Subject: Lug for four parallel cables

We build low-voltage switchboards and need a mechanical lug that joins four parallel cables of one phase to a flat busbar. Our fitters land the cables on site and change them later, so each cable must come out and go back by itself, with nothing taken off the lug. We need 10,000 a year.

The cables are class B stranded, copper or aluminium, in any size from 1/0 AWG (9.5 mm over the strands) to 750 kcmil (25.3 mm). They arrive parallel to the bar. The fitter can reach the lug only from the side facing away from the bar, with a 5/16 in hexagon key on a torque wrench. The normal setting is 31 N·m, but some wrenches are left at 56.5 N·m, and the lug must survive that on every cable.

The bar takes two 1/2 in bolts in 9/16 in holes, 34.9 mm apart, in line with the cables, under conical washers 30 mm across. The space on the bar is 140 mm long and 80 mm wide. No part of the lug may stand more than 105 mm above the bar, even while a cable is being changed. Please keep the lug under 0.8 kg, as the bar supports carry dozens of them.

It works indoors and carries 1,900 A in total, continuously. It has to pass UL 486A-486B, with a temperature rise of no more than 50 K and a pull of 4,450 N on a 750 kcmil cable.

The maker is a metal connector shop that cuts, forms and plates its own parts. Its furnaces can harden alloys to peak strength, but have no overageing cycle.

The designer's answer:

**Four fat cables on a narrow bar**

The largest cable is 25.3 mm across its strands, and a cut end spreads, so I make each port 27 mm. Four ports side by side, with 6.5 mm between them and 5.25 mm outside, need 138 mm of width. The bar gives 80. Four in a column come to 4 × 27 = 108 mm before any metal is added, against 105. That leaves two by two.

A plain two-by-two block hides the lower pair under the upper pair, and the fitter can reach only from above. So I make the block a stair. The lower ports run further forward than the upper ones, and each pair has its own tread with its clamping screws in it. A flat tang in front takes the two bolts. It is 69.5 mm long, with its holes 17 mm from the tip and 17.6 mm from the riser, to seat both 30 mm washers. With 8 mm less in front, the washer would overhang the tip by 6 mm and the hole would leave less than 2 mm of metal there. With 2 mm less behind, the flat would end 0.2 mm short of the washer's edge, at the riser's 0.8 mm root radius.

The width is then 2 × 27 + 6.5 + 2 × 5.25 = 71 mm. The lower port axes lie 19 mm above the bar and the upper ones 52 mm, which leaves a 5.5 mm floor and a 6 mm web between the tiers. The treads are at 44 and 76 mm, so the roofs that hold the threads are 11.5 and 10.5 mm thick.

The stair also gives the cable stops. The lower ports end in the root of the 19 mm tang, which blocks their lower half. The upper ports end behind a lip 5.5 mm high, because their floors lie that far below the lower tread. That is more than half the height of a 1/0 cable. Above both stops the ports are open, so the fitter sees the strands arrive.

The lower screws stand 14.75 mm from the upper riser, which admits a wrench drive up to 29 mm across.

**One screw for 9.5 mm and 25.3 mm**

The screw presses straight on the strands, and the round floor centres a small cable. Its size is a compromise between two ends of travel.

I take a 7/8-14 UNF thread, 22.2 mm in diameter. A flat-ended screw, 22.1 mm over its crests, would touch the port's curved walls 5.7 mm above the floor. I estimate that a 1/0 cable squeezes down to about 2.8 mm, so it would stay loose. I therefore cone the end at 45° down to 14 mm and finish it with a 1 mm dome. This tip gets to within 1 mm of the floor, about one turn beyond the 1/0 position.

Length is the other half. At 30 mm, a screw tight on 1/0 keeps 4.4 mm of thread, or 2.4 turns, all round in the roof. Beside the port the thread reaches lower, and the average is about 6.8 mm. With the tip lifted clear of the port, the upper screws still hold by 2.8 turns, so nothing comes off. Their tops then stand 95.5 mm above the bar. A 40 mm screw would reach 105.5 and break the limit.

**What 56.5 N·m does**

The worst thrust comes with a well-waxed screw. With friction of 0.08 it is 56,500 / (10.46 × (0.028 + 0.08/cos 30°) + 0.08 × 4.7) = 35 kN.

- Body thread on 1/0: π × 22.1 × 6.8 × 0.8 × 139 MPa shear yield gives about 52 kN.
- Walls beside the lower ports, both screws tight: 2 × 35,000 / (17 × 29.5) = 140 MPa mean tension, against 240 MPa yield. If each screw loads its two walls equally, the 6.5 mm one between the ports takes 35,000 / (6.5 × 29.5) = 183 MPa. Bending comes on top.
- Socket: 8 mm across flats for the 5/16 in key and 22 mm deep, of which 20.6 mm lies below the countersink. Peak pressure at the corners is 2 × 56,500 / (4.62² × 20.6) = 257 MPa.

**Light enough, and a good conductor**

Copper conducts better, but the body holds about 232 cm³ of metal and would weigh over 2 kg. Aluminium 6061-T6 brings it to 0.63 kg, with the strength the threads need.

Steel screws of this size would add about 0.3 kg and take the lug to about 0.92 kg. They also expand half as much as the body, so the grip would change with every heating. I make the screws of aluminium too. In 6061-T6 the socket pressure would be at yield. 7075-T6 yields above 450 MPa, but this temper is more prone to stress corrosion than an overaged one, which the maker cannot produce, and a cracked screw would let its cable work loose and overheat. So the screws are 6013-T6, which resists this and yields above 300 MPa. The deep socket is the price of a soft metal around a small key.

At worst, all 1,900 A passes the ends of the lower ports, where the section is 71 × 19 less two half circles, or 776 mm². That is 2.4 A/mm², over a very short length. The full tang carries 1.4 A/mm². Tin on body and screws keeps the contacts sound with both copper and aluminium strands.

**Making 10,000 stairs and 40,000 screws**

The stair outline is the same right across the width, so the body is a slice of an extrusion, sawn to 71 mm. This asks for a solid profile with rounded corners: 0.8 mm, and 3 mm at the top rear. A casting would also give the stair, but casting alloys conduct less well and pores would weaken the threads.

The four ports are drilled from the rear in one size, with 30 mm lead-ins for the strands. A bull-nosed mill dishes the ends of the lower two by a further 2.5 mm. The screw holes are drilled and tapped from above. They stop at the port axis, where they are already narrower than the port, so the floors stay unmarked. The body is then tin plated.

The screws are cold headed from soft wire with point and socket, thread rolled, hardened to T6, tin plated and waxed. Heading limits the socket to under three times its width in depth; 22 on 8 mm is 2.75. The wax and tin stop aluminium seizing on aluminium. The screw's 22.1 mm major diameter leaves room for tin on both threads.

Nothing is bought in. Bolts and washers belong to the switchboard.

**Putting it together**

The plated body sits in a fixture by its tang holes. Two screws go into the lower tread from above, tip first, then two into the upper. All four are run 1.5 to 3.5 mm below the surface for packing. On site the fitter backs them out, fills the lower ports first and tightens.

**Check against the request**

- Space of 140 × 80 × 105 mm: met. 133.5 × 71 mm, and 95.5 mm high with the upper screws raised.
- Under 0.8 kg: met, at 0.73 kg.
- Cables from 9.5 to 25.3 mm: the largest is met, with 1.7 mm of play. The grip on 1/0 rests on my estimate of 2.8 mm and is to be tested.
- Cables changed singly, from above, with nothing removed: met. The screws are not captive, though, and a careless fitter can wind one right out.
- Bolts: met. The holes are 14.3 mm wide and 34.9 mm apart. A 30 mm washer needs 15 mm of flat from the hole's centre, and 15.8 with the bolt's 0.8 mm of play. It has 16.2 mm in front and 16.4 mm behind, where the dished port ends cut into the flat.
- 56.5 N·m: socket and thread hold on paper. The socket has little in hand, with 257 MPa against a yield of 300, and is to be proved at this torque. The bending in the walls and in the 6 mm web under the upper ports has to be worked out before release, and then tested. Whatever passes yield must be made thicker.
- UL 486A-486B and the pull of 4,450 N: to be tested. At 31 N·m, with friction of 0.12 in the thread and 0.3 at the cable, the thrust is 9.8 kN and the grip 2 × 0.3 × 9.8 = 5.9 kN.
- 1,900 A within 50 K: to be tested. Most of the heat must leave through bar and cables.
- 10,000 a year: suits extrusion and heading. Not costed.

There is one weak spot. The key must go fully home: at 56.5 N·m, a key 3 mm short of it already puts 300 MPa on the corners, where 6013-T6 may start to yield. Halfway in, it puts over 500 MPa on them and the socket rounds out. This stays open. The keys need a mark that shows when they are home, and 28 mm of bare hexagon to get there on 1/0. The buyer has yet to be asked whether his have it.

design.py (build123d, millimetres) builds the pieces and their assembly, and ends with product, the parts list, where each made piece names the folder of its shop programs. Its other words: bodies: what moves as one, the first standing still; joints: a tree, each at 0 in the pose drawn; stops: copies that meet at the end of a range; order: each copy with the way it comes from, and how far; show: about six seconds of the product at work; stands: false if it is held, hung or bolted down; mounted: what a wall, door or bench holds; comes_out: pulls right out; part_of: the larger machine; yearly: how many are made in a year; spec: the ratings, loads, sizes and flows of such a product; tools: tool points with their payload.

FILE: design.py
"""Four-barrel stepped mechanical lug for stranded cable, 1/0 AWG to 750 kcmil."""
from math import radians, sqrt, tan

from build123d import *


BODY_ALLOY = "aluminium 6061-T6"
SCREW_ALLOY = "aluminium 6013-T6"

# Body: y runs from the tip of the tang to the rear face, where the cables enter
WIDTH = 71
LENGTH = 133.5
HEIGHT = 76
TANG_LENGTH = 69.5
TANG_THICK = 19
STEP_END = 99
STEP_HEIGHT = 44
CORNER_R = 0.8
REAR_R = 3
# The extruded section: y, z and the radius of each corner
SECTION = [
    (0, 0, CORNER_R),
    (LENGTH, 0, CORNER_R),
    (LENGTH, HEIGHT, REAR_R),
    (STEP_END, HEIGHT, CORNER_R),
    (STEP_END, STEP_HEIGHT, CORNER_R),
    (TANG_LENGTH, STEP_HEIGHT, CORNER_R),
    (TANG_LENGTH, TANG_THICK, CORNER_R),
    (0, TANG_THICK, CORNER_R),
]

# Busbar joint: 9/16 in holes for 1/2 in bolts, at the 1 3/8 in of panelboard lugs
BOLT_HOLE_D = 14.3
BOLT_SINK_D = 14.8
BOLT_EDGE = 17  # seats a 30 mm washer
BOLT_PITCH = 34.9
BOLT_YS = (BOLT_EDGE, BOLT_EDGE + BOLT_PITCH)

# Ports: for ASTM B8 class B strand up to 750 kcmil, which is 25.3 across
PORT_D = 27  # leaves room for a cut end that has spread
PORT_PITCH = 33.5
PORT_XS = LEFT, RIGHT = -PORT_PITCH / 2, PORT_PITCH / 2
LOWER_PORT_Z = 19
UPPER_PORT_Z = 52
PORT_OVERRUN = 0.6  # past the riser, into the tang or step that stops the cable
LOWER_PORT_DEPTH = LENGTH - TANG_LENGTH + PORT_OVERRUN
UPPER_PORT_DEPTH = LENGTH - STEP_END + PORT_OVERRUN
PORT_ROWS = ((LOWER_PORT_Z, LOWER_PORT_DEPTH), (UPPER_PORT_Z, UPPER_PORT_DEPTH))
PORT_SINK_D = 30  # lead-in for the strands
# The lower ports end in a dish in the root of the tang; it is milled, as their drill is flat
DISH_D = 26
DISH_R = 5
DISH_DEPTH = 2.5

# Thread: 7/8-14 UNF, ASME B1.1
THREAD_D = 7 / 8 * IN
PITCH = IN / 14  # the fine pitch of this diameter
THREAD_SINK_D = 23
# Rows of screws, each in the middle of its tread: y, height of the tread, height of its ports
LOWER_ROW = ((TANG_LENGTH + STEP_END) / 2, STEP_HEIGHT, LOWER_PORT_Z)
UPPER_ROW = ((STEP_END + LENGTH) / 2, HEIGHT, UPPER_PORT_Z)
SCREW_ROWS = (LOWER_ROW, UPPER_ROW)
WALL_MEET = sqrt(PORT_D**2 - THREAD_D**2) / 2  # this far over its axis, a port is as wide as the thread

# Screw: its top face is z = 0
SCREW_D = 22.1  # class 2A, 21.92 to 22.18, with room for the tin on both threads
SCREW_LENGTH = 30  # keeps 2.4 whole turns in the port's roof on 1/0 AWG
SCREW_FACE_D = 18.2
RIM_ANGLE = 35
# A blunt point grips 1/0 AWG before it seats, and leaves 3.7 whole turns engaged on 750 kcmil
POINT_D = 14
DOME_RISE = 1
THREAD_START = (SCREW_D - SCREW_FACE_D) / 2 * tan(radians(RIM_ANGLE))
THREAD_END = SCREW_LENGTH - DOME_RISE - (SCREW_D - POINT_D) / 2  # threaded right to the point
SOCKET_AF = 8  # for a 5/16 in hexagon key, ASME B18.3
SOCKET_DEPTH = 22  # deeper than in a steel screw, to spread the key's load
SOCKET_SINK_D = 10.8


def make_body():
    with BuildPart() as dish:
        Cylinder(DISH_D / 2, 2 * DISH_R, align=(Align.CENTER, Align.CENTER, Align.MIN))
        fillet(dish.edges().sort_by(Axis.Z)[0], DISH_R)

    with BuildPart() as body:
        with BuildSketch(Plane.YZ) as stairs:
            Polygon(*[(y, z) for y, z, _ in SECTION], align=None)
            for y, z, radius in SECTION:
                fillet(stairs.vertices().sort_by_distance((y, z, 0))[0], radius)
        extrude(amount=WIDTH / 2, both=True)

        # Cable ports, drilled from the rear face
        for z, depth in PORT_ROWS:
            with Locations(*[Plane((x, LENGTH, z), z_dir=(0, 1, 0)) for x in PORT_XS]):
                CounterSinkHole(PORT_D / 2, PORT_SINK_D / 2, depth, 90)
        dish_y = LENGTH - LOWER_PORT_DEPTH - DISH_DEPTH
        with Locations(*[Plane((x, dish_y, LOWER_PORT_Z), z_dir=(0, 1, 0)) for x in PORT_XS]):
            add(dish.part, mode=Mode.SUBTRACT)

        # Tapped holes, each ending in its own port
        for y, tread, port_z in SCREW_ROWS:
            with Locations(*[(x, y, tread) for x in PORT_XS]):
                CounterSinkHole(THREAD_D / 2, THREAD_SINK_D / 2, tread - port_z, 90)

        # Bolt holes
        with Locations(*[(0, y, TANG_THICK) for y in BOLT_YS]):
            CounterSinkHole(BOLT_HOLE_D / 2, BOLT_SINK_D / 2, TANG_THICK, 90)
    return body.part


def make_screw():
    with BuildPart() as screw:
        with BuildSketch(Plane.XZ):
            with BuildLine():
                outline = Polyline(
                    (0, -SCREW_LENGTH),
                    (0, -SOCKET_SINK_D / 2),
                    (SOCKET_SINK_D / 2, 0),
                    (SCREW_FACE_D / 2, 0),
                    (SCREW_D / 2, -THREAD_START),
                    (SCREW_D / 2, -THREAD_END),
                    (POINT_D / 2, DOME_RISE - SCREW_LENGTH),
                )
                TangentArc(outline @ 0, outline @ 1, tangent=(1, 0))
            make_face()
        revolve(axis=Axis.Z)
        with BuildSketch():
            RegularPolygon(SOCKET_AF / 2, 6, major_radius=False)
        extrude(amount=-SOCKET_DEPTH, mode=Mode.SUBTRACT)
    return screw.part


# The screws as shipped: side, row, depth under the tread, turn of the socket
SCREWS = {
    "lower left": (LEFT, LOWER_ROW, 3, 30),
    "lower right": (RIGHT, LOWER_ROW, 2.5, 25),
    "upper left": (LEFT, UPPER_ROW, 1.5, 35),
    "upper right": (RIGHT, UPPER_ROW, 3.5, 15),
}
COPIES = {name: f"Screw-{n}" for n, name in enumerate(SCREWS, 1)}

# Gaps between a screw's tip and the floor of its port
GAP_SEATED = (PORT_D - sqrt(PORT_D**2 - POINT_D**2)) / 2 - DOME_RISE  # on the empty port's wall
GAP_CLAMPED = 2.8  # tight on the 53.5 mm2 of 1/0 AWG
GAP_OPEN = PORT_D


def turn_to(name, gap):
    """Degrees that a screw turns to leave this gap; anticlockwise opens."""
    _, (_, tread, port_z), sunk, _ = SCREWS[name]
    gap_shipped = tread - sunk - SCREW_LENGTH - (port_z - PORT_D / 2)
    return round((gap - gap_shipped) / PITCH * 360)


if __name__ == "__main__":
    body, screw = make_body(), make_screw()
    places = [Location((x, y, tread - sunk), (0, 0, turn)) for x, (y, tread, _), sunk, turn in SCREWS.values()]
    assembly = Compound(children=[
        Location((0, 0, 0)) * body,  # Body-1
        *[place * screw for place in places],  # Screw
    ])

product = {
    "name": "Four-barrel mechanical lug, 1/0 AWG to 750 kcmil",
    "yearly": 10000,
    "part_of": "switchboard",
    "stands": False,
    "mounted": ["Body-1"],
    "pieces": {
        "Body": {"folder": "body", "material": BODY_ALLOY, "finish": "tin",
                 "threads": [{"male": False, "d": THREAD_D, "pitch": PITCH,
                              "from": [x, y, tread], "to": [x, y, port_z + WALL_MEET]}
                             for y, tread, port_z in SCREW_ROWS for x in PORT_XS]},
        "Screw": {"folder": "screw", "material": SCREW_ALLOY, "finish": "tin",
                  "threads": [{"male": True, "d": THREAD_D, "pitch": PITCH,
                               "from": [0, 0, -THREAD_START], "to": [0, 0, -THREAD_END]}]},
    },
    "bodies": {"lug": ["Body-1"], **{f"{name} screw": [copy] for name, copy in COPIES.items()}},
    # From seated in the empty port to clear of the tread; the thread locks itself, at a lead angle of 1.6 degrees
    "joints": [{"name": name, "type": "screw", "on": "lug", "moves": f"{name} screw",
                "at": [x, y, tread], "axis": [0, 0, 1], "pitch": PITCH,
                "range": [turn_to(name, GAP_SEATED), round((sunk + SCREW_LENGTH) / PITCH * 360)], "comes_out": True}
               for name, (x, (y, tread, _), sunk, _) in SCREWS.items()],
    "stops": [{"joint": name, "at": turn_to(name, GAP_SEATED), "between": [copy, "Body-1"]}
              for name, copy in COPIES.items()],
    # Each screw is turned in along this line
    "order": [{"put": ["Body-1"]},
              *[{"put": [copy], "from": [0, 0, 1], "travel": SCREW_LENGTH + 10} for copy in COPIES.values()]],
    "show": [
        {"move": {name: turn_to(name, GAP_OPEN) for name in SCREWS}, "seconds": 2},
        *[{"move": {name: turn_to(name, GAP_CLAMPED)}, "seconds": 1} for name in SCREWS],
    ],
    "spec": {
        "size": [WIDTH, LENGTH, HEIGHT], "grams": 730,
        "volts": 600, "amps": 1900, "hz": 60, "ka": 65, "watts_lost": 30, "cooling": "AN",
        "mates": [["Body-1", f"holes {BOLT_PITCH}", [0, BOLT_EDGE + BOLT_PITCH / 2, 0], [0, 0, -1]],
                  *[["Body-1", "750 kcmil strand", [x, LENGTH, z], [0, 1, 0]] for z, _ in PORT_ROWS for x in PORT_XS]],
        "swap": {"pull": [0, 0, 1], "grip": "Body-1", "release": "two busbar bolts", "live": False, "tools": True},
        "loads": [*[{"joint": name, "newton_metres": 56.5} for name in SCREWS],
                  {"on": "Body-1", "newtons": 4450, "way": [0, 1, 0], "at": [RIGHT, LENGTH, UPPER_PORT_Z]}],
    },
}
